Small laboratories that run a few samples at a time want a mini dry bath heater with a hinged lid, for the open bench.
Our present range starts at a size they have no room for.

1. It heats fifteen 1.5 ml snap-cap tubes: body 10.8 mm across, rim 13 mm, 39 mm long, the lower 18 mm conical. Fingers must get hold of the rims. Users press tubes home with up to 20 N.
2. Set temperature from 5 °C above room to 100 °C, held within 0.5 °C.
3. From 20 to 100 °C within 15 minutes, tubes out.
4. It runs from our stock adapter: 12 V DC, 5 A, barrel plug 5.5 x 2.5 mm, centre positive, pushed in with up to 15 N. A reversed plug must do no harm.
5. With the lid shut it takes no more than 125 mm width, 180 mm depth and 150 mm height. Mass 1 kg at most.
6. The lid is clear, opens with one finger and stays open by itself.
7. With the lid shut and 100 °C set, no outside surface passes 65 °C in a 25 °C room.
8. A failed controller must not let it overheat.
9. A 5 ml spill at the tubes must not reach the electronics. Outside surfaces are wiped daily with 70% ethanol. The part that holds the tubes comes out with a common hand tool, for washing and autoclaving at 121 °C.
10. Temperature and time are set on flat, wipeable keys that need no more than 5 N in gloves, and are read from a display.
11. 3,000 a year, at a works cost of 45 euros or less.

We are an instrument assembler with a bench line and a small toolroom. Regular suppliers do turning, die casting, circuit boards, plastics moulding, sheet metal, extrusion, rubber moulding, milling, wire forming, die cutting, plating and anodising.

# The design

**How much heat, and from what**

The adapter gives 60 W. An aluminium block for fifteen tubes and the plate that heats it come to about 0.33 kg, so 20 to 100 °C takes 0.33 x 900 x 80 = 24 kJ. Spread over 15 minutes that is 27 W, plus an estimated 15 W of losses when hot. I choose a 48 W heater: it draws 4 A and leaves 1 A for the electronics. If 30% of its heat is lost on the way, the rise takes 24,000 / (0.7 x 48) = 714 s, or 12 minutes.

**Fitting tubes and keys into 125 mm**

The wells stand five by three, at 16 x 15.5 mm, which leaves at least 2.5 mm between tube rims. With its insulating collar the block needs 91 x 63 mm. The key panel is 85 mm wide. Side by side they take 176 mm, or 148 mm with the block turned, and both exceed 125. So the panel goes in front, sloped at 36° to face the user. Turning the block lengthwise behind it would add 28 mm to a depth of 161 mm and break the 180 mm limit. The long side therefore lies across.

The heated stack hangs in the upper rear. Boards, switch and socket lie in front of it and below, where cool air enters.

**A block that comes out, over a floor that stays**

Heater and sensor could sit in the block itself, but then wires would go to the autoclave. Instead the block is bare anodised 6061, held by two M3 socket screws with a 2.5 mm key, and lifted by a 2 mm stainless rod. It stands on a thermal plate that keeps heater, sensor and fuse.

The wells are 11.0 mm across and 31 mm deep, with the tube's own cone. The tube bears on the cone with 0.5 mm left under its tip, and its rim stands 8.5 mm above the block.

The plate is 10 mm thick. A 40 mm square ceramic heater lies in a pocket 5 mm deep. A silicone pad, squeezed from 4 to 3 mm by a steel clamp, keeps it against the metal.

**Keeping a spill in and the heat off the hand**

The housing forms a bay round the block. Its wall ends on a silicone sponge gasket on the plate's flange, squeezed from 3 to 2 mm. All threads in the plate are blind. The gap round the block averages about 1 mm over 250 mm of girth and 32 mm of height, so it holds some 8 ml.

The bay's wall could also be the outside wall. I estimate about 70 °C at the lip beside the block, where only one wall is possible; that is too hot to touch. So a 2 mm collar stands outside the 1.6 mm bay wall, with 1.7 to 3 mm of air between. I estimate 52 to 59 °C there. The lip stays under the shut lid.

The plate stands on four glass-filled PPS spacers with stainless screws, on a 1.5 mm galvanised carrier that hangs from the housing. For a difference of 50 K the screws pass 4 x 7.1 x 0.015 x 50 / 12 = 1.8 W. A single aluminium spacer of this size, 29 mm² in section, would pass 29 x 0.167 x 50 / 12 = 20 W.

Air enters through 22 slots in the base and leaves by nine slots in each side, about 1,600 mm² each way. There is no fan to buy.

**When the controller fails**

A one-shot 121 °C thermal fuse sits in the plate, 1 mm of metal away from the heater's pocket, in series with the heater. A resetting thermostat would let a faulty unit cycle for ever. The fuse holds 106 °C, so normal running at 100 °C leaves little to spare.

**Lid and hinge**

The lid is clear polycarbonate with a smoked tint, 2 mm thick. Its roof clears the caps by 19 mm and the lifting rod by 12.5 mm. Closed hinge barrels would need sliding cores in the mould. Two of the three knuckles therefore each consist of two half shells, one open upward and one downward, and the third is reamed to grip a plain 2.518 mm steel pin. At 108° flat heels meet sills on the housing. The lid's weight then lies some 30 mm behind the pin and holds it open.

**Flat keys without a custom keypad**

A membrane keypad needs its own circuit, tail and connector. The cost target favours six stock 1.6 N switches on the control board, under one 0.125 mm polyester film. The film spans a 15 mm dish over each stem, with a 0.1 mm gap. I estimate about 3 N a press, and 1.6 + 3 = 4.6 N under a broad fingertip, plus the switch's tolerance, which its supplier has to state.

**Processes at 3,000 a year**

- Housing, base and lid are injection moulded. The housing is flame-retardant polycarbonate, since ABS softens near 100 °C. The base touches nothing hot and is the cheaper ABS.
- The housing's mould has slides for the side slots and the hinge bore. The five control-board pilots lie at 36° to the pull, so they are drilled in a jig.
- Block and plate are milled from bar: flat faces and deep, accurate wells are needed, and the volume is low for a casting die.
- Carrier and heater clamp are laser-cut. Film, gasket, pad, cushion and insulation are cut on steel-rule dies, which cost far less than rubber moulds.

Heater, fuse, sensor, display, socket, rocker switch, inserts, spacers, feet and screws are bought.

**Order of assembly**

1. Set the inserts in the housing; screw in the control board with display, cushion and keys.
2. Stick on the pane and film, then the foam rings round the bay.
3. Build the heater stack on its carrier at the bench and hang it in the housing. This squeezes the gasket. The two rear pillars clamp the carrier and later take the base's screws. Plug the stack's harness into the control board.
4. Slide the rocker switch up into its notch. Screw the inlet board to the base, plug in the harness and close the base, whose tongue traps the switch.
5. Fit lid and pin, then block and lifter; calibrate at 40 and 100 °C.

**Check against the brief**

1. Fifteen tubes, rims 8.5 mm proud: met. Pressing with 20 N: met by working. With 4 N of stack weight and about 10 N of gasket force, all on one rear spacer, the carrier sees 34 x 14.2 / 5.6 = 86 MPa across the 15 mm strip at the pillar's edge; its steel yields at about 140 MPa.
2. Range and 0.5 °C: to be tested.
3. Heating time: 12 minutes worked out, to be tested.
4. Plug: met. The socket is its counterpart, and 15 N at the axis, all on one of the board's posts, gives 15 x 12.5 / 12 = 16 MPa; ABS yields at about 40 MPa. Adapter: 4.1 of its 5 A at the heater's rating; the draw of a cold heater is to be tested. Reversed plug: a MOSFET on the inlet board is to block it; it isn't in the model yet, and is to be tested.
5. Size: met, at 110 x 161 x 132.5 mm including the rocker. Mass: met, about 0.8 kg.
6. Lid: met. It needs about 0.2 N at the finger lip and rests at 108°. Its hinge pin still needs end stops, as said below.
7. Outside surfaces: 52 to 59 °C estimated at the collar, to be tested. The lid's roof, right over the block, has still to be worked out and measured.
8. Overheating: the fuse covers it; to be tested, also that it does not open during a rise at full power.
9. Spill: the bay has room for 8 ml; its seal, and any run over the collar to the side slots, are to be tested. Ethanol wiping: to be tested, above all on the lid's tight knuckle. Removal with a 2.5 mm key and autoclaving: met, as the block and its rod are all metal.
10. Flat keys and display: met, by one unbroken film over six keys and a 63 x 11 mm window. Key force: to be tested.
11. Cost: not costed; parts and assembly must be priced against the 45 euros before release. Stock switches, steel-rule dies, the ABS base and cooling without a fan serve it.

Weak spots, of which I accept all but the last:

- The open lid reaches some 40 mm behind the rocker.
- The lid has neither latch nor seal, and the lip under it is hot. Fingers pass it and the block, which has to reach 100 °C, whenever the lid is open, so the print on the panel's film includes a yellow hot-surface sign, 14 mm high, in the free space below the program and start keys. Like the rest of the print it is on the film's back, where daily wiping can't wear it off. The model leaves out all print.
- Neighbouring caps must be turned aslant, since tab and hinge strap together need 16.75 mm on a 16 mm pitch.
- A blown thermal fuse means a repair.
- The block must not be washed in bleach.
- The pin's lightest fit, 0.004 mm, is used up at about 50 °C: (65 − 17) x 10⁻⁶ x 2.5 x 30 = 0.0036 mm. The collar beside it is estimated at 52 to 59 °C, so the pin can work loose. This one stays open: the pin needs a stop at each end before release. The hinge then needs a warm endurance test, with a pin and lid at that lightest fit.

design.py (build123d, millimetres) builds the pieces and their assembly, and ends with product, the parts list, where each made piece names the folder of its shop programs. Its other words: bodies: what moves as one, the first standing still; joins: how the copies of a body hold; joints: a tree, each at 0 in the pose drawn; after: joints that move first; holds_by: the pair that keeps a setting, or hand, or load; loose: taken away before the rest moves; stops: copies that meet at the end of a range; followers: pushed along until they touch; springs: their two ends; order: each copy with the way it comes from, and how far; show: about six seconds of the product at work; comes_out: pulls right out; along: threaded on before the wire is fixed; prop: only held or worked on; yearly: how many are made in a year; spec: the ratings, loads, sizes and flows of such a product; harnesses: wires and cables with their ends, holds and runs, cut to length; tolerances: datums, sizes and fits that matter, by piece. Part 1 of 2:

FILE: design.py
"""Mini dry bath: a 12 V, 48 W block heater for fifteen 1.5 ml tubes, with a hinged lid."""
import math
from functools import cache

from build123d import *


# Housing
WIDTH, FRONT, REAR, RIM, DECK = 110, -77, 78, 4, 90
WIDEST_Y, NARROWING = -60, 0.5  # the sides close in toward the rear
WALL = 2.5
NOSE_W, NOSE_R, FRONT_R, REAR_R, CORNER_R, BLEND_R, EDGE_R = 95, 8, 280, 600, 5, 30, 2
DRAFT, SIDE_DRAFT, FRONT_DRAFT, REAR_DRAFT = 1, 2, 3.5, 0.75
SWEEP_Y, SWEEP_Z, SWEEP_R, SWEEP_SLOPE = 73, -70, 153.5, 50  # the shoulders are a cone about this axis
VENTS, VENT_PITCH, VENT_W, VENT_H, VENT_Y, VENT_Z = 9, 7.25, 3, 31, 32.5, 45
SWITCH_X, SWITCH_Z, SWITCH_W, SWITCH_H, PAD_Y = 31.5, 17.5, 19, 12.7, 79  # KCD1 rocker, cut-out 19.2 x 13.2
JACK_W, JACK_H, JACK_L, JACK_Y, JACK_AXIS = 9, 11, 14.5, 77.7, 6.5  # socket for a 5.5 x 2.5 barrel plug

# Panel: origin in the middle of the display, x across, y up the slope
SLOPE = 36
PANEL = Plane(Pos(0, -32.5, 70.5) * Rot(SLOPE, 0, 0))
OVERLAY_W, OVERLAY_TOP, OVERLAY_FOOT, OVERLAY_ARC, FILM, RECESS = 85, 21, -48.5, 220, 0.125, 0.2
WINDOW, PANE = (63, 11), (67, 13.6, 1)
LEDGE = RECESS + PANE[2]  # a pane backs the film over the display
KEYS = {"up": (-18, -13.5), "left": (-32.5, -24.5), "right": (-3.5, -24.5), "down": (-18, -35.5), "program": (12.5, -18), "start": (30.5, -18)}
KEY_HOLE, KEY_H, KEY_GAP, KEY_TRAVEL, KEY_LEGS = 5.5, 9, 0.1, 0.25, (6.5, 4.5)  # 6 x 6 tactile switch
DISH_D, DISH_DEPTH = 15, 0.7  # under each key lies a dish, into which the film sinks with 1.5 N

# Collar, hinge and lid
BLOCK_Y, STEP, TOP = 37, 97.5, 102
COLLAR, LIP, MOUTH = (91, 63, 3.5), (85, 57, 2), (80.6, 50.6, 2.8)  # length, width, corner radius
COLLAR_WALL, BAY_WALL = 2, 1.6  # with the air between them, they keep the collar under 60 C
LID, LID_H, LID_WALL, LID_OPEN = (90, 62, 3), 35, 2, 108
HINGE_Y, HINGE_Z, BARREL_R, HEEL, PLAY = 72, 96, 3, 5.2, 0.3
KNUCKLES = [(-35.5, -22), (7, 20.5), (33, 42.5)]
LUGS = [(a + PLAY, b - PLAY) for a, (b, _) in zip([-LID[0] / 2 - PLAY] + [k[1] for k in KNUCKLES], KNUCKLES)]
PIN_L, PIN_D, PIN_SEAT, PIN_FREE = 86, 2.518, 2.5, 2.7  # one plain pin, lightly tight in the last knuckle, open to a drift at both ends

# Block, about its own middle; the wells are "tube 1.5 hole"
BLOCK, BLOCK_H = (79, 49, 2), 34
WAIST, BRIM_H, FOOT_CHAMFER = (77, 47, 1), 2, 0.8  # under its brim the block stands back from the collar
TUBES, TUBE_TURN, TUBE_L, TUBE_R, TUBE_TIP_R, TUBE_CONE_L = [(0, -1), (0, 0), (2, 0)], 33, 39, 5.4, 2.1, 18  # column and row
WELL_GRID, WELL_D, WELL_DEPTH, LEAD_IN = (16, 15.5, 5, 3), 11, 31, 0.5
TUBE_DEPTH, TIP_STEPS, DRILL_POINT = WELL_DEPTH - 0.5, (5.9, 5.3), 140  # the tube's cone bears before its tip
TUBE_PLACES = [(i * WELL_GRID[0], j * WELL_GRID[1]) for i, j in TUBES]
BLOCK_SCREWS = [(s * 1.5 * WELL_GRID[0], -s * WELL_GRID[1] / 2) for s in (-1, 1)]
SCREW_BORE, SCREW_SEAT = 6, 7
LIFTER_AT, LIFTER_D, LIFTER_L = (-WELL_GRID[0] / 2, 0), 2, 24
LIFTER_THREAD, LIFTER_PITCH, GUIDE_D, GUIDE_L = 4, 0.4, 2.05, 4  # M2; a plain bore above the thread takes side loads
LIFTER_DEPTH = GUIDE_L + LIFTER_THREAD

# Heater stack, about the block's middle
PLATE, PLATE_H, FLANGE_H = (84, 54, 4.5), 10, 6
GASKET_T, GASKET_GAP = 3, 2  # squeezed by a third between the plate's flange and the bay's wall
HEATER, HEATER_T, PAD_T, CLAMP_T = 40, 2, 4, 2  # the pad is squeezed by a quarter
POCKET, POCKET_H, LEAD_SLOT = (42, 42, 2.2), 5, 16  # its round corners clear the square ones of an as-fired heater
CUTOUT, CUTOUT_AT, SLOT_W = (7.5, 20, 4.8), (-26, -11), 8
SENSOR_AT, SENSOR_D, SENSOR_L, SENSOR_HOLE, SENSOR_DEPTH = (26, 18), 3, 8, 3.1, 7
STANDOFFS = [(x, y) for x in (-35, 35) for y in (-19.5, 19.5)]
CLAMP_SCREWS, TIE_X, TIE_Y = [(-34.5, 0), (34.5, 0)], -8, -1
THREAD_L, TAP_HOLE_L, SCREW_FUNNEL = 7.3, 8.2, 4.6  # blind, so that nothing seeps through the plate
STANDOFF_D, STANDOFF_H, SHEET = 7, 12, 1.5
FOAM_BORE, FOAM, FOAM_LAYERS = (81.4, 51.4, 3.5), 4, 3
CARRIER, CARRIER_Y = (99, 78, 3), 33.5
PLATE_Z = TOP - BLOCK_H - PLATE_H
BAY_Z = PLATE_Z + FLANGE_H + GASKET_GAP
BOSS_Z = PLATE_Z - STANDOFF_H
CARRIER_Z = BOSS_Z - SHEET

# Fixings and base
M3, M3_CLEAR, M3_TAP, INSERT_D, BOSS_D, PILOT, POST_D, POST_CLEAR = 3, 3.4, 2.5, 4, 7.6, 1.8, 5, 2.4
PILOT_PC, PILOT_L = 1.9, 6  # polycarbonate cracks round a tighter one
FRONT_BOSSES, MID_BOSSES, REAR_BOSSES = ([(-x, y), (x, y)] for x, y in ((47, -52), (38, 0), (46, 69)))
BASE_Z, BASE_T, PILLAR_L, HEAD_ROOM, CUP_D = 3, 2, 35, 6, 8.5
SEAT_Z = CARRIER_Z - PILLAR_L
FEET = [(x, y) for x in (-34.5, 34.5) for y in (-58, 66)]

# Boards
PCB = 1.6
BOARD_DEPTH = KEY_H + KEY_GAP + RECESS
CONTROL = Plane(PANEL.offset(-BOARD_DEPTH).location * Rot(180, 0, 0))  # parts face inward; its y runs down the slope
CONTROL_W, CONTROL_TOP, CONTROL_FOOT = 78, 19, -43
CONTROL_HOLES = [(-26, 15), (26, 15), (2, -17), (-33, -38), (33, -38)]
LCD, LCD_PINS = (72, 19, 5.4), [(-30 + 2.54 * i, 7.5) for i in range(6)]
CUSHION, CUSHION_W, CUSHION_T = (71, 18, 4.2), 3.2, 2  # squeezed by 30% between the display and the wall
INLET_Z, INLET_W, INLET_FRONT, INLET_REAR = 9.4, 32, 42, 74
INLET_HOLES = [(x, y) for x in (-12, 12) for y in (46, 70)]
JACK_LUGS = [(0, JACK_Y - 13.7, 0), (0, JACK_Y - 7.7, 0), (-4.7, JACK_Y - 10.7, 90)]  # x, y, turn

# Inside the rocker switch, by depth behind the rocker's pivot
ROCK, BLADE_TILT = 12, 10  # each way from the middle
ROCKER_HEEL, TRUNNION_D, TRUNNION_L, SWITCH_PLAY = (5.5, 3), 2, 11.8, 0.1
STEM_D, STEM_L, PLUNGER_D, PLUNGER_LIFT = 4.4, 6, 2.6, 0.6
SPRING_WIRE, SPRING_D, SPRING_COILS, SPRING_FREE, SPRING_L, SPRING_SEAT = 0.35, 2.4, 7, 7, 4.8, -2
CHANNEL_W, CHANNEL_DEPTH, FULCRUM, FORK_W, TAB_T, TAB_PITCH = 5, 10, 8.6, 3.2, 0.8, 7
BLADE_L, BLADE_W, BLADE_T, CONTACT_X, CONTACT_D = 14, 4.6, 0.5, 6, 1.6
BLADE_PLACE = Pos(0, -FULCRUM) * Rot(Z=-BLADE_TILT) * Pos(0, TAB_T / 2)  # switched on

UP, DOWN = (Align.CENTER, Align.CENTER, Align.MIN), (Align.CENTER, Align.CENTER, Align.MAX)
FLIP = Rot(180, 0, 0)
sin, cos, tan = (lambda a, f=f: f(math.radians(a)) for f in (math.sin, math.cos, math.tan))


def tapered(size, z0, z1, y=0, inset=0, taper=DRAFT):
    """A rounded, drafted prism that has its size at z0."""
    with BuildPart() as p:
        with BuildSketch(Plane.XY.offset(z0)), Locations((0, y)):
            RectangleRounded(size[0] - 2 * inset, size[1] - 2 * inset, max(size[2] - inset, 1))
        extrude(amount=z1 - z0, taper=taper)
    return p.part


def frame(outer, inner, thickness):
    with BuildPart() as p:
        with BuildSketch():
            RectangleRounded(*outer)
            RectangleRounded(*inner, mode=Mode.SUBTRACT)
        extrude(amount=thickness)
    return p.part


def grown(size, by):
    return size[0] + 2 * by, size[1] + 2 * by, size[2] + by


def plan(width, side_draft, inset, rear=REAR, narrowing=0):
    """Flat sides between a bowed front and a bowed rear, each with its own draft."""
    with BuildPart() as p:
        with BuildSketch(Plane.XY.offset(RIM)):
            Trapezoid(width - 2 * inset + 2 * (WIDEST_Y + 100) * tan(narrowing), 200, 90 - narrowing)
        extrude(amount=DECK - RIM - inset, taper=side_draft)
        for y, r, lean in ((FRONT + FRONT_R, FRONT_R, FRONT_DRAFT), (rear - REAR_R, REAR_R, REAR_DRAFT)):
            with Locations((0, y, RIM - 1)):
                Cone(r - inset + tan(lean), r - inset - 99 * tan(lean), 100, align=UP, mode=Mode.INTERSECT)
    return p.part


@cache
def body(inset=0):
    """The sloped nose and the two swept shoulders; with an inset, the room inside them."""
    upright = lambda p: p.edges().filter_by(lambda e: e.bounding_box().size.Z > 20 and e.bounding_box().size.Y < 10).sort_by(Axis.Y)
    with BuildPart() as nose:
        add(plan(NOSE_W, DRAFT, inset, rear=60))
        split(bisect_by=PANEL.offset(-inset), keep=Keep.BOTTOM)
        fillet(upright(nose)[:2], NOSE_R - inset)
        fillet(nose.edges().group_by(Axis.Z)[-1].sort_by(Axis.Y)[0], BLEND_R - inset)
        if not inset:
            tops = nose.faces().filter_by(lambda f: f.normal_at().Z > 0.5)
            fillet([e for e in tops.edges() if tops.edges().count(e) == 1 and e.center().Y < 50], EDGE_R)
    with BuildPart() as p:
        add(plan(WIDTH, SIDE_DRAFT, inset, narrowing=NARROWING))
        fillet(upright(p)[-2:], CORNER_R - inset)
        if not inset:
            fillet(p.edges().group_by(Axis.Z)[-1].filter_by(lambda e: e.center().Y > -50), 0.5)
        reach = lambda x: SWEEP_R + (WIDTH / 2 - abs(x)) * tan(SWEEP_SLOPE) - inset / cos(SWEEP_SLOPE)
        with BuildSketch(Plane((0, SWEEP_Y, SWEEP_Z))):
            Polygon((-60, 0), (60, 0), *((x, reach(x)) for x in (60, 45 - inset, inset - 45, -60)), align=None)
        revolve(axis=Axis((0, SWEEP_Y, SWEEP_Z), (1, 0, 0)), mode=Mode.INTERSECT)
        add(nose.part)
    return p.part


def overlay_outline(grow=0):
    with BuildSketch() as s:
        with Locations((0, OVERLAY_TOP + grow)):
            Rectangle(OVERLAY_W + 2 * grow, 100, align=(Align.CENTER, Align.MAX))
        with Locations((0, OVERLAY_FOOT + OVERLAY_ARC)):
            Circle(OVERLAY_ARC + grow, mode=Mode.INTERSECT)
        fillet(s.vertices().sort_by(Axis.Y)[:2], 8 + grow)
        fillet(s.vertices().sort_by(Axis.Y)[-2:], 3 + grow)
    return s.sketch


def lug(x0, x1):
    step = STEP - HINGE_Z
    with BuildPart() as p:
        with BuildSketch(Plane.YZ.offset(x0)) as s, Locations((HINGE_Y, HINGE_Z)):
            Polygon((-5, -7.5), (BARREL_R, -7.5), (BARREL_R - 0.1, BARREL_R), (0.1 - BARREL_R, BARREL_R), (-BARREL_R - 0.1, step), (-5, step), align=None)
            fillet(s.vertices().group_by(Axis.Y)[-1].sort_by(Axis.X)[-1], 2.5)
            fillet(s.vertices().group_by(Axis.Y)[-1].sort_by(Axis.X)[0], 1.2)
        extrude(amount=x1 - x0)
        with BuildSketch(Plane.XZ.offset(-HINGE_Y)), Locations(((x0 + x1) / 2, DECK - 2)):
            Trapezoid(x1 - x0, 12, 89.4, align=(Align.CENTER, Align.MIN))
        extrude(amount=10, both=True, mode=Mode.INTERSECT)
    return p.part


def bay(wall=0):
    """The block's bay, which narrows from the mouth until it centres block and plate; with a wall, its outside."""
    lean = math.degrees(math.atan2((MOUTH[0] - WAIST[0]) / 2 - PLAY, TOP - BAY_Z))
    return Pos(0, BLOCK_Y, TOP) * FLIP * tapered(MOUTH, 0, TOP - BAY_Z, inset=-wall, taper=lean)


@cache
def housing_skin():
    """The housing as a solid: body, stepped collar round the bay, hinge lugs and the switch's pad."""
    with BuildPart() as p:
        add(body())
        add(tapered(COLLAR, DECK - 1, STEP, BLOCK_Y))
        add(tapered(LIP, STEP, TOP, BLOCK_Y, taper=3 * DRAFT))
        add(bay(), mode=Mode.SUBTRACT)
        add([lug(x0, x1) for x0, x1 in LUGS])
        for x0, x1 in KNUCKLES:  # sills that stop the lid's heels
            with Locations((x0 - PLAY - 0.2, HINGE_Y + BARREL_R * cos(LID_OPEN), DECK - 1)):
                Box(x1 - x0 + (2 if x1 < LUGS[-1][1] else 1) * (PLAY + 0.2), 4, HINGE_Z - BARREL_R - PLAY - DECK + 1, align=(Align.MIN, Align.MAX, Align.MIN))
        with BuildSketch(Plane.XZ.offset(-PAD_Y)) as pad, Locations((SWITCH_X, RIM)):
            Trapezoid(24.6, 22.5, 90 - DRAFT, align=(Align.CENTER, Align.MIN))
            fillet(pad.vertices().group_by(Axis.Y)[-1], 1.2)
        extrude(amount=4)
        with BuildSketch(PANEL.offset(-RECESS)):  # the overlay's recess, whose sides follow the mould's pull
            add(overlay_outline(0.2))
        extrude(amount=2 * RECESS, taper=-SLOPE - 2 * DRAFT, mode=Mode.SUBTRACT)
        with BuildSketch(PANEL.offset(-LEDGE)):  # the pane's bed
            RectangleRounded(PANE[0] + 0.4, PANE[1] + 0.4, 1)
        extrude(amount=LEDGE, taper=-SLOPE - 2 * DRAFT, mode=Mode.SUBTRACT)
        with Locations(PANEL.offset(-RECESS)), Locations(*KEYS.values()):  # dishes
            Cone(DISH_D / 2 - DISH_DEPTH, DISH_D / 2, DISH_DEPTH, align=DOWN, mode=Mode.SUBTRACT)
    return p.part


def boss(x, y, z, run=0):
    """A cored boss for an insert, which may run on into the side wall and the rear wall."""
    with BuildPart() as p:
        with BuildSketch(Plane.XY.offset(z)), Locations((x + math.copysign(run / 2, x), y + run / 2)):
            RectangleRounded(BOSS_D + run, BOSS_D + run, BOSS_D / 2 - 0.3)
        extrude(amount=DECK - z, taper=-0.5)
        with Locations((x, y, z)):
            Cylinder(INSERT_D / 2, 6, align=UP, mode=Mode.SUBTRACT)
        with Locations((x, y, z + 6)):
            Cone(INSERT_D / 2, INSERT_D / 2 - 0.4, 40, align=UP, mode=Mode.SUBTRACT)
    return p.part


@cache
def housing_room():
    """All that is hollow from below: the inside less its bosses and the bay, and the two notches."""
    with BuildPart() as p:
        add(body(WALL))
        add([boss(*at, SEAT_Z) for at in FRONT_BOSSES] + [boss(*at, BOSS_Z) for at in MID_BOSSES]
            + [boss(*at, BOSS_Z, run=BOSS_D) for at in REAR_BOSSES], mode=Mode.SUBTRACT)
        lean = (BOARD_DEPTH - 2) * tan(SLOPE + DRAFT)
        for x, y in CONTROL_HOLES:  # the board's posts, whose upper side follows the mould's pull
            with BuildSketch(PANEL.offset(-BOARD_DEPTH)), Locations((x, y)):
                RectangleRounded(POST_D - 0.4, POST_D, 1.5)
            with BuildSketch(PANEL.offset(-2)), Locations((x, y + lean / 2)):
                RectangleRounded(POST_D, POST_D + lean, 1.5)
            loft(ruled=True, mode=Mode.SUBTRACT)
        add(tapered(COLLAR, DECK - 4, STEP - COLLAR_WALL, BLOCK_Y, inset=COLLAR_WALL))
        for x0, x1 in LUGS:  # the lugs are cored out
            add(Pos((x0 + x1) / 2, HINGE_Y - 3.5) * tapered((x1 - x0 - 6, 8, 1), DECK - 4, HINGE_Z - BARREL_R - 0.5))
        add(bay(BAY_WALL), mode=Mode.SUBTRACT)
        switch_h, jack_h = SWITCH_Z + SWITCH_H / 2 + 0.25 - RIM, INLET_Z + PCB + JACK_H + 0.5 - RIM
        for x, y, w, h in ((SWITCH_X, PAD_Y + 1, SWITCH_W + 0.6, switch_h), (SWITCH_X, PAD_Y - 2, SWITCH_W + 2.4, switch_h), (0, REAR + 1, JACK_W + 1.4, jack_h)):
            with BuildSketch(Plane.XZ.offset(-y)), Locations((x, RIM)):
                Trapezoid(w, h, 89.4, align=(Align.CENTER, Align.MIN))
            extrude(amount=6)
    return p.part


def vents(side):
    with BuildPart() as p:
        with BuildSketch(Plane.YZ.offset(side * (WIDTH / 2 - 7))), Locations((VENT_Y, VENT_Z)), GridLocations(VENT_PITCH, 0, VENTS, 1):
            SlotOverall(VENT_H, VENT_W, rotation=90)
        extrude(amount=side * 12)
    return p.part


def panel_openings():
    with BuildPart() as p:
        with BuildSketch(PANEL.offset(-LEDGE)):
            RectangleRounded(*WINDOW, 1)
        with BuildSketch(PANEL.offset(-RECESS - DISH_DEPTH)), Locations(*KEYS.values()):
            Circle(KEY_HOLE / 2)
        extrude(amount=-WALL)
    return p.part


def pin_bore(x0, x1, d=PIN_FREE):
    return Solid.make_cylinder(d / 2, x1 - x0, Plane.YZ.offset(x0))


def make_housing():
    with BuildPart() as p:
        add(housing_skin())
        add([housing_room(), vents(1), panel_openings()], mode=Mode.SUBTRACT)
        add(vents(-1), mode=Mode.SUBTRACT)  # the left side's slots
        add(Pos(0, HINGE_Y, HINGE_Z) * pin_bore(-WIDTH / 2, WIDTH / 2), mode=Mode.SUBTRACT)
        with Locations(*(PANEL.location * Pos(x, y, -BOARD_DEPTH) for x, y in CONTROL_HOLES)):  # pilots
            Cylinder(PILOT_PC / 2, PILOT_L, align=UP, mode=Mode.SUBTRACT)
    return p.part


def head_rooms():
    """Counterbores with a flat floor for the base's pan head screws."""
    with BuildPart() as p, Locations(*((x, y, BASE_Z) for x, y in FRONT_BOSSES + REAR_BOSSES)):
        Cone(HEAD_ROOM / 2 + 0.08, HEAD_ROOM / 2, SEAT_Z - BASE_T - BASE_Z, align=UP)
        Cylinder(M3_CLEAR / 2, SEAT_Z - BASE_Z, align=UP)
    return p.part


def make_base():
    floor = BASE_Z + BASE_T
    with BuildPart() as p:
        extrude(section(body(WALL + PLAY), Plane.XY.offset(floor + 0.5), mode=Mode.PRIVATE).moved(Pos(Z=-0.5)), BASE_T, (0, 0, -1))
        for x, w, y, top in ((SWITCH_X, SWITCH_W, PAD_Y - 0.2, SWITCH_Z - SWITCH_H / 2 - 0.25), (0, JACK_W + 0.7, JACK_Y, INLET_Z + PCB - 0.2)):
            with BuildSketch(Plane.YZ.offset(x)), Locations((y, 0)):  # tongues that shut the rear notches
                Polygon((-8, BASE_Z), (-2, BASE_Z), (-0.1, RIM), (-0.2, top), (-2.7, top), (-2.8, floor), (-8, floor), align=None)
            extrude(amount=w / 2 - 0.1, both=True)
        with BuildSketch(Plane.XY.offset(floor)):  # ribs
            with Locations((0, -46), (0, 36)):
                Rectangle(96, 1.2)
            with Locations((-42, -5), (42, -5)):
                Rectangle(1.2, 82)
        extrude(amount=3)
        with Locations(*((x, y, floor) for x, y in FRONT_BOSSES + REAR_BOSSES)):  # cups
            Cone(CUP_D / 2 + 0.08, CUP_D / 2, SEAT_Z - floor, align=UP)
        add(head_rooms(), mode=Mode.SUBTRACT)
        with Locations(*((x, y, floor) for x, y in INLET_HOLES)):  # posts
            Cone(POST_D / 2 + 0.1, POST_D / 2, INLET_Z - floor, align=UP)
        with Locations(*((x, y, BASE_Z + 1) for x, y in INLET_HOLES)):
            Cylinder(PILOT / 2, 10, align=UP, mode=Mode.SUBTRACT)
        with BuildSketch(), Locations((0, -5)), GridLocations(7, 37, 11, 2):  # air slots
            SlotOverall(30, 2.5, rotation=90)
        extrude(amount=floor, mode=Mode.SUBTRACT)
    return p.part


def lid_room():
    with BuildPart() as p:
        add(tapered(LID, STEP - HINGE_Z, STEP - HINGE_Z + LID_H - LID_WALL, BLOCK_Y - HINGE_Y, inset=LID_WALL, taper=0.5))
        fillet(p.edges().group_by(Axis.Z)[-1], 0.5)
    return p.part


def knuckle(x0, x1, rim, back):
    """A barrel with its heel, and a web with two gussets; the ends have draft both ways from the rim."""
    half, web, high = (x1 - x0) / 2, 3.3, 10.5
    with BuildPart() as p:
        with BuildSketch(Plane.YZ.offset(x0)):
            with BuildLine():
                ThreePointArc((-BARREL_R, 0), (0, -BARREL_R), (BARREL_R, 0))
                Polyline((BARREL_R, 0), (HEEL, (HEEL - BARREL_R) * tan(LID_OPEN - 90)), (HEEL, rim), (1.2, web), (back + 0.6, high),
                         (back - 1, high), (back - 1, rim), (-BARREL_R, rim), (-BARREL_R, 0))
            make_face()
        extrude(amount=x1 - x0)
        side = [(half - 0.1, -4), (half, rim), (half - 0.15, high + 1), (half - 1.2, high + 1), (half - 1.4, web)]
        with BuildSketch(Plane.XZ), Locations((x0 + half, 0)):
            Polygon(*side, *((-x, z) for x, z in reversed(side)), align=None)
        extrude(amount=10, both=True, mode=Mode.INTERSECT)
    return p.part


def half_bores(way):
    """The two wide knuckles are half shells in turn: open upward on the right (way 1), downward on the left (-1)."""
    r, (x0, x1) = PIN_FREE / 2, KNUCKLES[0]
    with BuildPart() as p:
        with BuildSketch(Plane.YZ):
            Circle(r)
            Polygon((-r, 0), (r, 0), (r + 0.3, 12), (-r - 0.3, 12), align=None)
        extrude(amount=(x1 - x0) / 2 + 1, both=True)
        split(bisect_by=Plane((0, 0, 0), z_dir=(cos(3), 0, sin(3))))
    return [Pos(X=sum(ends) / 2) * Rot(0, 90 - 90 * way, 0) * p.part for ends in KNUCKLES[:2]]


def make_lid(reamed=True):
    """Shut, about the hinge's axis; the pin's seat is reamed after moulding."""
    rim, back = STEP - HINGE_Z, BLOCK_Y + LID[1] / 2 - HINGE_Y
    with BuildPart() as p:
        add(tapered(LID, rim, rim + LID_H, BLOCK_Y - HINGE_Y, taper=0.5))
        fillet(p.edges().group_by(Axis.Z)[-1], 2)
        with BuildSketch(Plane.XY.offset(rim)):  # finger lip
            with BuildLine():
                bow = ThreePointArc((-13, back - LID[1] + 1), (0, back - LID[1] - 3), (13, back - LID[1] + 1))
                Line(bow @ 1, bow @ 0)
            make_face()
        extrude(amount=1.5)
        add([knuckle(x0, x1, rim, back) for x0, x1 in KNUCKLES])
        add(lid_room(), mode=Mode.SUBTRACT)
        for way in (1, -1):
            add(half_bores(way), mode=Mode.SUBTRACT)
        if reamed:
            add(pin_bore(*KNUCKLES[-1], PIN_SEAT), mode=Mode.SUBTRACT)
    return p.part


def make_hinge_pin():
    with BuildPart() as p:
        Cylinder(PIN_D / 2, PIN_L, align=UP)
        chamfer(p.edges().filter_by(GeomType.CIRCLE), 0.4)
    return p.part


def make_overlay():
    """One unbroken polyester film, glued down everywhere but over the keys' dishes and the window."""
    with BuildPart() as p:
        extrude(overlay_outline(), FILM)
    return p.part


def make_window():
    return tapered((*PANE[:2], 1), 0, PANE[2], taper=0)


def make_display_cushion():
    return frame(CUSHION, grown(CUSHION, -CUSHION_W), CUSHION_T)


def cone_depth(d):
    """How far down a well the seated tube's cone is d across."""
    return TUBE_DEPTH - TUBE_CONE_L * (d / 2 - TUBE_TIP_R) / (TUBE_R - TUBE_TIP_R)


def point(d):
    return d / 2 / tan(DRILL_POINT / 2)


def make_block():
    wide, narrow = TIP_STEPS
    with BuildPart() as well:
        with BuildSketch(Plane.XZ):
            side = [(0, 0), (WELL_D + 2 * LEAD_IN, 0), (WELL_D, LEAD_IN), (WELL_D, cone_depth(WELL_D)), (wide, cone_depth(wide))]
            tip = [(wide, cone_depth(narrow) - point(wide - narrow)), (narrow, cone_depth(narrow)),
                   (narrow, WELL_DEPTH - point(narrow)), (0, WELL_DEPTH)]
            Polygon(*((d / 2, -depth) for d, depth in reversed(side + tip)), align=None)
        revolve(axis=Axis.Z)
    with BuildPart() as p:
        add(tapered(WAIST, 0, BLOCK_H - BRIM_H, taper=0))
        chamfer(p.edges().group_by(Axis.Z)[0], FOOT_CHAMFER)
        add(tapered(BLOCK, BLOCK_H - BRIM_H, BLOCK_H, taper=0))
        with Locations((0, 0, BLOCK_H)):
            with GridLocations(*WELL_GRID):
                add(well.part, mode=Mode.SUBTRACT)
            with Locations(*BLOCK_SCREWS):
                CounterBoreHole(M3_CLEAR / 2, SCREW_BORE / 2, BLOCK_H - SCREW_SEAT)
            with Locations(LIFTER_AT):  # M2
                CounterBoreHole(0.8, LIFTER_D / 2, LIFTER_DEPTH + 0.6, LIFTER_DEPTH + 2.5)
                Hole(GUIDE_D / 2, GUIDE_L)
    return p.part


def make_lifter():
    with BuildPart() as p:
        Cylinder(LIFTER_D / 2, LIFTER_L, align=UP)
        chamfer(p.edges().filter_by(GeomType.CIRCLE), 0.2)
    return p.part


def make_thermal_plate():
    """The bay's floor: a pad of the block's size that enters the bay, on a flange for the gasket."""
    with BuildPart() as p:
        add(tapered(WAIST, 0, PLATE_H, taper=0))
        chamfer(p.edges().group_by(Axis.Z)[-1], LEAD_IN)
        add(tapered(PLATE, 0, FLANGE_H, taper=0))
        with BuildSketch():
            RectangleRounded(*POCKET)
            Rectangle(LEAD_SLOT, PLATE[1], align=(Align.CENTER, Align.MAX))
        extrude(amount=POCKET_H, mode=Mode.SUBTRACT)
        with BuildSketch(), Locations((CUTOUT_AT[0], CUTOUT_AT[1] - CUTOUT[1] / 2)):
            SlotCenterToCenter(2 * CUTOUT[1], SLOT_W, rotation=90)
        extrude(amount=POCKET_H, mode=Mode.SUBTRACT)
        with Locations(SENSOR_AT):
            Cylinder(SENSOR_HOLE / 2, SENSOR_DEPTH, align=UP, mode=Mode.SUBTRACT)
        tops = [Pos(x, y, PLATE_H) for x, y in BLOCK_SCREWS]
        with Locations(*tops, *(Pos(x, y) * FLIP for x, y in STANDOFFS + CLAMP_SCREWS)):
            Cylinder(M3 / 2, THREAD_L, align=DOWN, mode=Mode.SUBTRACT)
            Cylinder(M3_TAP / 2, TAP_HOLE_L, align=DOWN, mode=Mode.SUBTRACT)
        with Locations(*tops):  # funnels lead the block's screws in
            Cone(M3 / 2, SCREW_FUNNEL / 2, (SCREW_FUNNEL - M3) / 2, align=DOWN, mode=Mode.SUBTRACT)
    return p.part


def make_bay_gasket():
    return frame(PLATE, WAIST, GASKET_T)


def make_heater_clamp():
    with BuildPart() as p:
        with BuildSketch() as s:
            Rectangle(PLATE[0], 28)
            Rectangle(POCKET[0] + 4, HEATER)
            fillet(s.vertices(), 2)
            with Locations(*CLAMP_SCREWS):
                Circle(M3_CLEAR / 2, mode=Mode.SUBTRACT)
        extrude(amount=CLAMP_T)
    return p.part


def make_heater_pad():
    return tapered((HEATER, HEATER, 2), 0, PAD_T, taper=0)


def make_insulation():
    return frame(grown(FOAM_BORE, FOAM), FOAM_BORE, FOAM)


def make_carrier():
    with BuildPart() as p:
        with BuildSketch():
            with Locations((0, CARRIER_Y)):
                RectangleRounded(*CARRIER)
            with Locations(*MID_BOSSES, *REAR_BOSSES, *((x, y + BLOCK_Y) for x, y in STANDOFFS)):
                Circle(M3_CLEAR / 2, mode=Mode.SUBTRACT)
            with Locations((TIE_X, TIE_Y)), GridLocations(9, 0, 2, 1):  # for a cable tie
                Circle(2, mode=Mode.SUBTRACT)
        extrude(amount=SHEET)
    return p.part


def make_control_board():
    with BuildPart() as p:
        with BuildSketch():
            with Locations((0, -(CONTROL_TOP + CONTROL_FOOT) / 2)):
                RectangleRounded(CONTROL_W, CONTROL_TOP - CONTROL_FOOT, 2)
            with Locations(*((x, -y) for x, y in CONTROL_HOLES)):
                Circle(POST_CLEAR / 2, mode=Mode.SUBTRACT)
            with Locations(*((x, -y) for x, y in KEYS.values())), GridLocations(*KEY_LEGS, 2, 2):
                Circle(0.55, mode=Mode.SUBTRACT)
            with Locations(*((x, -y) for x, y in LCD_PINS)):
                Circle(0.5, mode=Mode.SUBTRACT)
        extrude(amount=PCB)
    return p.part


def make_inlet_board():
    with BuildPart() as p:
        with BuildSketch():
            with Locations((0, (INLET_FRONT + INLET_REAR) / 2)):
                RectangleRounded(INLET_W, INLET_REAR - INLET_FRONT, 2)
            with Locations(*INLET_HOLES):
                Circle(POST_CLEAR / 2, mode=Mode.SUBTRACT)
            with Locations(*(Location((x, y), turn) for x, y, turn in JACK_LUGS)):
                SlotOverall(3, 1, mode=Mode.SUBTRACT)
        extrude(amount=PCB)
    return p.part


# Bought parts
def make_screw(d, length, head_d, head_h, key=0):
    """With a hexagon socket for that key, or else a pan head with a cross recess."""
    with BuildPart() as p:
        Cylinder(head_d / 2, head_h, align=UP)
        fillet(p.edges().sort_by(Axis.Z)[-1], 0.25 if key else head_h / 2)
        Cylinder(d / 2, length, align=DOWN)
        chamfer(p.edges().sort_by(Axis.Z)[0], 0.12 * d)
        with BuildSketch(Plane.XY.offset(head_h)):
            if key:
                RegularPolygon(key / 2, 6, major_radius=False)
            else:
                Rectangle(d, d / 5)
                Rectangle(d / 5, d)
        extrude(amount=-0.55 * head_h, mode=Mode.SUBTRACT)
    return p.part


def make_standoff():
    with BuildPart() as p:
        Cylinder(STANDOFF_D / 2, STANDOFF_H, align=UP)
        Hole(M3_CLEAR / 2)
    return p.part


def make_insert():
    with BuildPart() as p:
        Cylinder(INSERT_D / 2, 5, align=DOWN)
        Hole(M3 / 2)
    return p.part


def make_pillar():
    with BuildPart() as p:
        with BuildSketch():
            RegularPolygon(2.5, 6, major_radius=False)
        extrude(amount=PILLAR_L)
        Cylinder(M3 / 2, PILLAR_L + 6, align=UP)
        Cylinder(M3 / 2, 7, align=UP, mode=Mode.SUBTRACT)
    return p.part


def make_foot():
    return Cone(5.05, 6, BASE_Z, align=DOWN)


def make_heater():
    return Box(HEATER, HEATER, HEATER_T, align=DOWN)


def make_cutout():
    with BuildPart() as p:
        Box(*CUTOUT, align=DOWN)
        fillet(p.edges().filter_by(Axis.Y), 2)
    return p.part


def make_sensor():
    return Cylinder(SENSOR_D / 2, SENSOR_L, align=UP)


def make_lcd():
    with BuildPart() as p:
        Box(*LCD, align=UP)
        with Locations(*LCD_PINS):
            Cylinder(0.35, 3, align=DOWN)
    return p.part


def make_key_switch():
    with BuildPart() as p:
        Box(6, 6, 3.5, align=UP)
        with GridLocations(*KEY_LEGS, 2, 2), Locations((0, 0, 1)):
            Cylinder(0.4, 4, align=DOWN)
        with Locations((0, 0, 2.5 - KEY_TRAVEL)):
            Cylinder(1.8, 2, align=UP, mode=Mode.SUBTRACT)
    return p.part


def make_key_stem():
    with BuildPart() as p, Locations((0, 0, 2.5)):
        Cylinder(1.75, KEY_H - 2.5, align=UP)
    return p.part


def make_socket():
    with BuildPart() as p:
        with Locations((0, JACK_Y)):
            Box(JACK_W, 3.5, JACK_H, align=(Align.CENTER, Align.MAX, Align.MIN))
        with BuildSketch(Plane.XZ.offset(-JACK_Y)):
            Rectangle(JACK_W - 0.6, JACK_AXIS, align=(Align.CENTER, Align.MIN))
            with Locations((0, JACK_AXIS)):
                Circle(JACK_W / 2 - 0.3)
        extrude(amount=JACK_L)
        with BuildSketch(Plane.XZ.offset(-JACK_Y)), Locations((0, JACK_AXIS)):
            Circle(3.15)
            Circle(1.2, mode=Mode.SUBTRACT)
        extrude(amount=10, mode=Mode.SUBTRACT)
        with Locations(*(Location((x, y, 2), turn) for x, y, turn in JACK_LUGS)):
            Box(2.2, 0.5, 5.5, align=DOWN)
        with Locations((JACK_LUGS[2][0] + 0.5, JACK_LUGS[2][1], 1)):
            Box(1.5, 2.2, 1, align=UP)
    return p.part


def make_switch():
    """The case with its two terminals; the pad's face is y = 0."""
    inward = (Align.CENTER, Align.MAX, Align.CENTER)
    ledge = ROCKER_HEEL[0] * sin(ROCK) + ROCKER_HEEL[1] * cos(ROCK)
    contact = (BLADE_PLACE * Pos(CONTACT_X, -CONTACT_D / 2)).position
    with BuildPart() as p:
        Box(SWITCH_W, 11, SWITCH_H, align=inward)
        with Locations((0, -2)):  # snap wings
            Box(SWITCH_W + 1.6, 4, 6, align=inward)
        with Locations((0, 2)):
            Box(21, 2, 15, align=inward)
            Box(16, 2 + ledge, 10.4, align=inward, mode=Mode.SUBTRACT)  # its floor stops the rocker's heels
            Box(16, 2 + CHANNEL_DEPTH, CHANNEL_W, align=inward, mode=Mode.SUBTRACT)  # the blade's channel
        Cylinder((TRUNNION_D + SWITCH_PLAY) / 2, TRUNNION_L + 2 * SWITCH_PLAY, mode=Mode.SUBTRACT)  # the trunnions' seats
        with Locations((0, -11), (TAB_PITCH, -11)):  # tabs
            Box(TAB_T, 6, 4.8, align=inward)
        with Locations((0, -FULCRUM)):  # the middle terminal ends in a fork, on whose round edge the blade rocks
            Box(TAB_T, 2 * (CHANNEL_DEPTH - FULCRUM), CHANNEL_W)
            Box(TAB_T, 2, FORK_W, align=(Align.CENTER, Align.MIN, Align.CENTER), mode=Mode.SUBTRACT)
            Cylinder(TAB_T / 2, FORK_W)
        with Locations(contact, (-contact.X, contact.Y)):  # the outer terminal's contact, and a dead rest opposite
            Cylinder(CONTACT_D / 2, FORK_W)
    return p.part


def make_rocker():
    x, depth = ROCKER_HEEL
    with BuildPart() as p:
        with BuildSketch():
            with BuildLine():
                face = ThreePointArc((7.3, 3.8), (0, 3.2), (-7.3, 3.8))
                Polyline(face @ 1, (-7.5, 0), (-x, -depth), (x, -depth), (7.5, 0), face @ 0)
            make_face()
        extrude(amount=5.1, both=True)
        Cylinder(TRUNNION_D / 2, TRUNNION_L)  # trunnions
        with Locations(Plane.XZ):  # a hollow stem guides the plunger
            Cylinder(STEM_D / 2, STEM_L, align=UP)
        with Locations(Plane.XZ.offset(SPRING_SEAT)):
            Cylinder((PLUNGER_D + SWITCH_PLAY) / 2, STEM_L - SPRING_SEAT, align=UP, mode=Mode.SUBTRACT)
    return p.part


def make_rocker_spring():
    with BuildPart() as p:
        Cylinder(SPRING_D / 2, SPRING_L, align=UP)
        Hole(SPRING_D / 2 - SPRING_WIRE)
    return p.part


def make_rocker_plunger():
    """It reaches from the spring to the tilted blade."""
    nose = (FULCRUM * cos(BLADE_TILT) - TAB_T / 2 - BLADE_T - PLUNGER_D / 2) / cos(ROCK + BLADE_TILT)
    shank = nose - SPRING_SEAT - SPRING_L
    with BuildPart() as p:
        Cylinder(PLUNGER_D / 2, shank, align=UP)
        with Locations((0, 0, shank)):
            Sphere(PLUNGER_D / 2)
    return p.part


def make_contact_blade():
    """A see-saw, notched for the middle terminal's fork."""
    with BuildPart() as p:
        with BuildSketch(Plane.XZ):
            Rectangle(BLADE_L, BLADE_W)
            with GridLocations(0, BLADE_W, 1, 2):
                Rectangle(TAB_T + 4 * SWITCH_PLAY, BLADE_W - FORK_W + 2 * SWITCH_PLAY, mode=Mode.SUBTRACT)
        extrude(amount=-BLADE_T)
    return p.part


def make_tube():
    """1.5 ml snap-cap tube, shut, from its tip."""
    with BuildPart() as p:
        for r, z0, z1, mode in ((TUBE_R, 0, TUBE_L, Mode.ADD), (TUBE_R - 0.9, 0.9, TUBE_L - 1, Mode.SUBTRACT)):
            with BuildSketch(Plane.XZ) as s:
                Polygon((0, z0), (r - TUBE_R + TUBE_TIP_R, z0), (r, TUBE_CONE_L), (r, z1), (0, z1), align=None)
                fillet(s.vertices().group_by(Axis.Y)[0].sort_by(Axis.X)[-1], r - 3.1)
            revolve(axis=Axis.Z, mode=mode)
        with BuildSketch(Plane.XY.offset(TUBE_L)):  # rim
            Circle(6.5)
        extrude(amount=-1.2)
        with BuildSketch(Plane.XY.offset(TUBE_L)):  # cap with its thumb tab
            Circle(6.2)
            with Locations((4, 0)):
                RectangleRounded(8.5, 6, 2)
        extrude(amount=1)
        with Locations((-7, 0, TUBE_L - 0.1)):  # hinge strap
            Box(3, 4, 2.2)
    return p.part

SWITCH = Pos(SWITCH_X, PAD_Y, SWITCH_Z)
STEM = Plane(SWITCH * Rot(Z=ROCK) * Rot(X=90))
SPRING_ENDS = [STEM.offset(SPRING_SEAT + z) for z in (0, SPRING_L)]
LID_PLACE = Pos(0, HINGE_Y, HINGE_Z) * Rot(-LID_OPEN, 0, 0)
STACK = Pos(0, BLOCK_Y, PLATE_Z)
SEAT = Pos(0, BLOCK_Y, TOP - BLOCK_H)
KEY_PLACES = [PANEL.location * Pos(x, y, -BOARD_DEPTH) for x, y in KEYS.values()]

if __name__ == "__main__":
    short, medium, long = (make_screw(M3, length, 5.6, 2.4) for length in (6, 8, 20))
    tapping = make_screw(2.2, 6.5, 4.2, 1.8)
    assembly = Compound(children=[
        Location() * make_housing(),  # Housing-1
        Location() * make_base(),  # Base-1
        LID_PLACE * make_lid(),  # Lid-1
        Pos(LUGS[0][0], HINGE_Y, HINGE_Z) * Rot(0, 90, 0) * make_hinge_pin(),  # Hinge pin-1
        PANEL.location * Pos(Z=-RECESS) * make_overlay(),  # Overlay-1
        PANEL.location * Pos(Z=-LEDGE) * make_window(),  # Window-1
        SEAT * make_block(),  # Block-1
        SEAT * Pos(*LIFTER_AT, BLOCK_H - LIFTER_DEPTH) * make_lifter(),  # Lifter-1
        *[SEAT * Pos(x, y, SCREW_SEAT) * make_screw(M3, 12, 5.5, 3, key=2.5) for x, y in BLOCK_SCREWS],  # Block screw
        *[SEAT * Pos(x, y, BLOCK_H - TUBE_DEPTH) * Rot(Z=TUBE_TURN) * make_tube() for x, y in TUBE_PLACES],  # Tube
        STACK * make_thermal_plate(),  # Thermal plate-1
        STACK * Pos(Z=FLANGE_H) * make_bay_gasket(),  # Bay gasket-1
        STACK * Pos(Z=POCKET_H) * make_heater(),  # Heater-1
        STACK * Pos(Z=POCKET_H - HEATER_T - PAD_T) * make_heater_pad(),  # Heater pad-1
        STACK * Pos(Z=-CLAMP_T) * make_heater_clamp(),  # Heater clamp-1
        *[STACK * Pos(x, y, -CLAMP_T) * FLIP * medium for x, y in CLAMP_SCREWS],  # Clamp screw
        STACK * Pos(*CUTOUT_AT, POCKET_H) * make_cutout(),  # Thermal cut-out-1
        STACK * Pos(*SENSOR_AT, SENSOR_DEPTH - SENSOR_L) * make_sensor(),  # Sensor-1
        *[STACK * Pos(Z=FLANGE_H + GASKET_T + i * FOAM) * make_insulation() for i in range(FOAM_LAYERS)],  # Insulation
        *[STACK * Pos(x, y, -STANDOFF_H) * make_standoff() for x, y in STANDOFFS],  # Standoff
        *[Pos(x, y + BLOCK_Y, CARRIER_Z) * FLIP * long for x, y in STANDOFFS],  # Standoff screw
        Pos(Z=CARRIER_Z) * make_carrier(),  # Carrier-1
        *[Pos(x, y, CARRIER_Z) * FLIP * short for x, y in MID_BOSSES],  # Short screw
        *[Pos(x, y, SEAT_Z) * make_pillar() for x, y in REAR_BOSSES],  # Pillar
        *[Pos(x, y, SEAT_Z) * FLIP * make_insert() for x, y in FRONT_BOSSES],  # Insert
        *[Pos(x, y, BOSS_Z) * FLIP * make_insert() for x, y in MID_BOSSES + REAR_BOSSES],  # Insert
        *[Pos(x, y, SEAT_Z - BASE_T) * FLIP * medium for x, y in FRONT_BOSSES + REAR_BOSSES],  # Base screw
        *[Pos(x, y, BASE_Z) * make_foot() for x, y in FEET],  # Foot
        CONTROL.location * make_control_board(),  # Control board-1
        PANEL.location * Pos(Z=-BOARD_DEPTH) * make_lcd(),  # LCD-1
        PANEL.location * Pos(Z=LCD[2] - BOARD_DEPTH) * make_display_cushion(),  # Display cushion-1
        *[place * make_key_switch() for place in KEY_PLACES],  # Key switch
        *[place * make_key_stem() for place in KEY_PLACES],  # Key stem
        *[CONTROL.location * Pos(x, -y, PCB) * tapping for x, y in CONTROL_HOLES],  # Board screw
        Pos(Z=INLET_Z) * make_inlet_board(),  # Inlet board-1
        *[Pos(x, y, INLET_Z + PCB) * tapping for x, y in INLET_HOLES],  # Board screw
        Pos(Z=INLET_Z + PCB) * make_socket(),  # DC socket-1
        SWITCH * make_switch(),  # Power switch-1
        SWITCH * Rot(Z=ROCK) * make_rocker(),  # Rocker-1
        SPRING_ENDS[0].location * make_rocker_spring(),  # Rocker spring-1
        SPRING_ENDS[1].location * make_rocker_plunger(),  # Rocker plunger-1
        SWITCH * BLADE_PLACE * make_contact_blade(),  # Contact blade-1
    ])


def copies(name, first, last=None):
    return [f"{name}-{i}" for i in (range(first, last + 1) if last else range(1, first + 1))]


def made(name, material, finish, **more):
    return {name: {"folder": name.lower().replace(" ", "_"), "material": material, "finish": finish, **more}}


def put(names, way, travel, **more):
    return {"put": [names] if isinstance(names, str) else names, "from": way, "travel": travel, **more}


def on_panel(x, y, z=0):
    return list(PANEL.from_local_coords((x, y, z)))


def thread(male, d, pitch, x, y, z0, z1):
    return {"male": male, "d": d, "pitch": pitch, "from": [x, y, z0], "to": [x, y, z1]}


ABOVE, BELOW, OUTSIDE, INSIDE = [0, 0, 1], [0, 0, -1], list(PANEL.z_dir), list(-PANEL.z_dir)
FORWARD, ACROSS = [0, -1, 0], [1, 0, 0]
TACT = "tactile switch 6 x 6 x 9, 1.6 N"
KCD1 = (f"rocker switch KCD1 21 x 15, 12 V 10 A, 4 N, with compression spring {SPRING_WIRE} x {SPRING_D} x {SPRING_FREE}, "
        f"{SPRING_COILS} active coils, free length {SPRING_FREE}, 2.5 N/mm")
SCREWS_OUT = {"block screw 1": 3780, "block screw 2": 3780}
LIFTER_OUT, LIFTER_GRIP = 360 * LIFTER_DEPTH / LIFTER_PITCH + 180, [LIFTER_AT[0], BLOCK_Y, TOP + 13]
LIP_AT = list((LID_PLACE * Pos(0, BLOCK_Y - LID[1] / 2 - 2 - HINGE_Y, STEP - HINGE_Z + 0.7)).position)
LID_CURVE = [[LID_OPEN, 0.19], [75, 0.1], [48, 0], [20, -0.1], [0, -0.16]]  # opening: the weight passes over the pin half way
KEY_CURVE = [[0, 0.15], [0.15, 2.3], [0.22, 2], [KEY_TRAVEL, 2.4]]  # the switch's dome and the film together
RIDE = {"joint": "plunger", "between": ["Rocker plunger-1", "Contact blade-1"], "toward": -1}
TIP_OFF, TIP_ON = ({"joint": "blade", "between": ["Contact blade-1", "Rocker plunger-1"], "toward": way} for way in (1, -1))
ROCKER_CURVE = [[2 * ROCK, 4.1], [15, 2.9], [ROCK, 1.2], [9, -0.3], [1, -1.1], [0, 0]]  # past the middle it snaps on to its stop
TUBE_AT = [TUBE_PLACES[0][0], BLOCK_Y + TUBE_PLACES[0][1], TOP - TUBE_DEPTH + TUBE_L - 0.5]

product = {
    "name": "Mini dry bath with hinged lid",
    "yearly": 3000,
    "pieces": {
        **made("Housing", "PC V0", "#f1f0f4 plastic"),  # the bay's wall stands next to the hot block
        **made("Base", "ABS V0", "black plastic"),
        **made("Lid", "PC", "smoked clear"),
        **made("Hinge pin", "stainless steel 304", "steel"),
        **made("Overlay", "PET", "clear", flexible=True),  # the print on its back, which spares the window, is left off
        **made("Window", "PC", "clear"),
        **made("Block", "aluminium 6061-T6", "aluminium", threads=[thread(False, LIFTER_D, LIFTER_PITCH, *LIFTER_AT, BLOCK_H - GUIDE_L, BLOCK_H - LIFTER_DEPTH - 0.6)]),  # clear anodised
        **made("Lifter", "stainless steel 304", "blackened steel", threads=[thread(True, LIFTER_D, LIFTER_PITCH, 0, 0, 0, LIFTER_THREAD)]),  # hard-drawn wire
        **made("Thermal plate", "aluminium 6061-T6", "aluminium"),  # clear anodised
        **made("Bay gasket", "silicone", "#b5482f rubber"),  # closed-cell silicone sponge
        **made("Display cushion", "foam", "black foam"),
        **made("Heater pad", "silicone", "#b5482f rubber"),  # firm silicone sponge
        **made("Heater clamp", "galvanised steel DX51D", "zinc steel"),
        **made("Insulation", "foam", "#4a4a4a foam"),  # silicone foam for 200 C
        **made("Carrier", "galvanised steel DX51D", "zinc steel"),
        **made("Control board", "FR4", "green"),  # its firmware, loaded at the UPDI header, is left out
        **made("Inlet board", "FR4", "green"),
        "Standoff": {"bought": "round spacer for M3, 7 x 12", "material": "PPS-GF40", "finish": "#6b5a3c plastic", "grams": 0.6},
        "Block screw": {"bought": "ISO4762 M3x12", "material": "stainless steel 304"},
        "Clamp screw": {"bought": "ISO7045 M3x8"},
        "Short screw": {"bought": "ISO7045 M3x6"},
        "Base screw": {"bought": "ISO7045 M3x8"},
        "Standoff screw": {"bought": "ISO7045 M3x20", "material": "stainless steel 304"},
        "Board screw": {"bought": "TAPPING 2.2x6.5"},
        "Insert": {"bought": "INSERT M3x5"},
        "Foot": {"bought": "FOOT 12x3"},
        "Pillar": {"bought": "hexagon spacer M3 x 35, male-female", "material": "brass", "finish": "brass", "grams": 6,
                   "threads": [thread(True, M3, 0.5, 0, 0, PILLAR_L, PILLAR_L + 6), thread(False, M3, 0.5, 0, 0, 0, 7)]},
        "Heater": {"bought": "ceramic heater 40 x 40 x 2, 12 V 48 W", "material": "alumina", "finish": "white ceramic", "grams": 12},  # its film of thermal paste is left out
        "Thermal cut-out": {"bought": "one-shot thermal fuse 121 C 10 A, in an insulating sleeve", "finish": "white plastic", "grams": 2},  # it holds 106 C, and never closes again
        "Sensor": {"bought": "NTC temperature sensor 10k, probe 3 x 8", "finish": "steel", "grams": 0.2},
        "LCD": {"bought": "LCD module 16 x 1, I2C, backlit, 5 V 0.15 W", "finish": "#8fc3c7 plastic", "grams": 14},  # chip on glass, which its supplier cuts to this size
        "Key switch": {"bought": TACT, "finish": "black plastic", "grams": 0.3},
        "Key stem": {"bought": TACT, "finish": "black plastic", "grams": 0.1},
        "DC socket": {"bought": "DC barrel socket 5.5 x 2.5 for boards, 5 A", "finish": "black plastic", "grams": 2},
        "Power switch": {"bought": KCD1, "finish": "black plastic", "grams": 3},
        "Rocker": {"bought": KCD1, "finish": "black plastic", "grams": 1},
        "Rocker spring": {"bought": KCD1, "material": "spring steel", "finish": "steel", "grams": 0.05},
        "Rocker plunger": {"bought": KCD1, "material": "acetal (POM)", "finish": "white plastic", "grams": 0.04},
        "Contact blade": {"bought": KCD1, "material": "brass C260", "finish": "silver", "grams": 0.3},
        "Tube": {"bought": "microcentrifuge tube 1.5 ml", "material": "PP", "finish": "#dcdce2 plastic", "grams": 1, "prop": True},
    },
    "bodies": {
        "frame": ["Housing-1"], "lid": ["Lid-1", "Hinge pin-1"], "rocker": ["Rocker-1", "Rocker spring-1"], "block": ["Block-1"], "lifter": ["Lifter-1"],
        "plunger": ["Rocker plunger-1"], "blade": ["Contact blade-1"],
        **{f"block screw {i}": [f"Block screw-{i}"] for i in (1, 2)},
        **{f"tube {i}": [f"Tube-{i}"] for i in (1, 2, 3)},
        **{f"{key} key": [stem] for key, stem in zip(KEYS, copies("Key stem", 6))},
    },
    "joins": [
        ["Hinge pin-1", "Lid-1", "press"],
        *[[c, "Housing-1", "press"] for c in copies("Insert", 6)],  # knurled, and melted in with a hot tip
        *[[c, "Base-1", "glue"] for c in copies("Foot", 4)],
        *[[c, "Control board-1", "solder"] for c in ["LCD-1"] + copies("Key switch", 6)],
        *[[c, "Thermal plate-1", "glue"] for c in ("Sensor-1", "Thermal cut-out-1", "Bay gasket-1")],  # silicone adhesive for 200 C
        ["Insulation-3", "Housing-1", "glue"], ["Insulation-2", "Insulation-3", "glue"], ["Insulation-1", "Insulation-2", "glue"],
        ["Display cushion-1", "LCD-1", "glue"],
        ["Overlay-1", "Housing-1", "glue"], ["Window-1", "Housing-1", "glue"], ["DC socket-1", "Inlet board-1", "solder"],
    ],
    "joints": [
        {"name": "lid", "type": "hinge", "on": "frame", "moves": "lid", "at": [0, HINGE_Y, HINGE_Z], "axis": [1, 0, 0],
         "range": [0, LID_OPEN], "holds_by": "hand"},
        {"name": "power", "type": "hinge", "on": "frame", "moves": "rocker", "at": [SWITCH_X, PAD_Y, SWITCH_Z], "axis": BELOW,
         "range": [0, 2 * ROCK], "holds_by": ["Rocker plunger-1", "Contact blade-1"]},
        {"name": "plunger", "type": "slide", "on": "rocker", "moves": "plunger", "at": list(SPRING_ENDS[1].origin), "axis": list(-STEM.z_dir),
         "range": [0, PLUNGER_LIFT]},
        {"name": "blade", "type": "hinge", "on": "frame", "moves": "blade", "at": [SWITCH_X, PAD_Y - FULCRUM, SWITCH_Z], "axis": ABOVE,
         "range": [0, 2 * BLADE_TILT]},
        {"name": "block", "type": "slide", "on": "frame", "moves": "block", "at": [0, BLOCK_Y, TOP], "axis": ABOVE,
         "range": [0, 110], "loose": True, "after": SCREWS_OUT},
        *[{"name": name, "type": "screw", "on": "frame", "moves": name, "at": [x, y + BLOCK_Y, TOP - BLOCK_H], "axis": ABOVE,
           "pitch": 0.5, "range": [0, turn], "comes_out": True} for (name, turn), (x, y) in zip(SCREWS_OUT.items(), BLOCK_SCREWS)],
        {"name": "lifter", "type": "screw", "on": "block", "moves": "lifter", "at": [LIFTER_AT[0], BLOCK_Y, TOP], "axis": ABOVE,
         "pitch": LIFTER_PITCH, "range": [0, LIFTER_OUT], "comes_out": True},  # after ten turns it only slides out of its guide
        *[{"name": f"tube {i}", "type": "slide", "on": "block", "moves": f"tube {i}", "at": [x, y + BLOCK_Y, TOP], "axis": ABOVE,
           "range": [0, 40], "loose": True} for i, (x, y) in enumerate(TUBE_PLACES, 1)],
        *[{"name": f"{key} key", "type": "slide", "on": "frame", "moves": f"{key} key", "at": on_panel(x, y), "axis": INSIDE,
           "range": [0, KEY_TRAVEL]} for key, (x, y) in KEYS.items()],
    ],
    "stops": [{"joint": "lid", "at": at, "between": ["Lid-1", "Housing-1"]} for at in (0, LID_OPEN)]
             + [{"joint": "power", "at": at, "between": ["Rocker-1", "Power switch-1"]} for at in (0, 2 * ROCK)]
             + [{"joint": "blade", "at": at, "between": ["Contact blade-1", "Power switch-1"]} for at in (0, 2 * BLADE_TILT)],
    "followers": 2 * [RIDE, TIP_OFF, RIDE, TIP_ON] + [RIDE],  # the plunger rides the blade and tips it either way, until both have settled
    "springs": [{"copy": "Rocker spring-1", "from": ["rocker", list(SPRING_ENDS[0].origin)], "to": ["plunger", list(SPRING_ENDS[1].origin)]}],
    "tolerances": {"Hinge pin": {"features": [{"at": [PIN_D / 2, 0, PIN_L / 2], "size": "h5"}]}},  # it stays tight in a warm knuckle
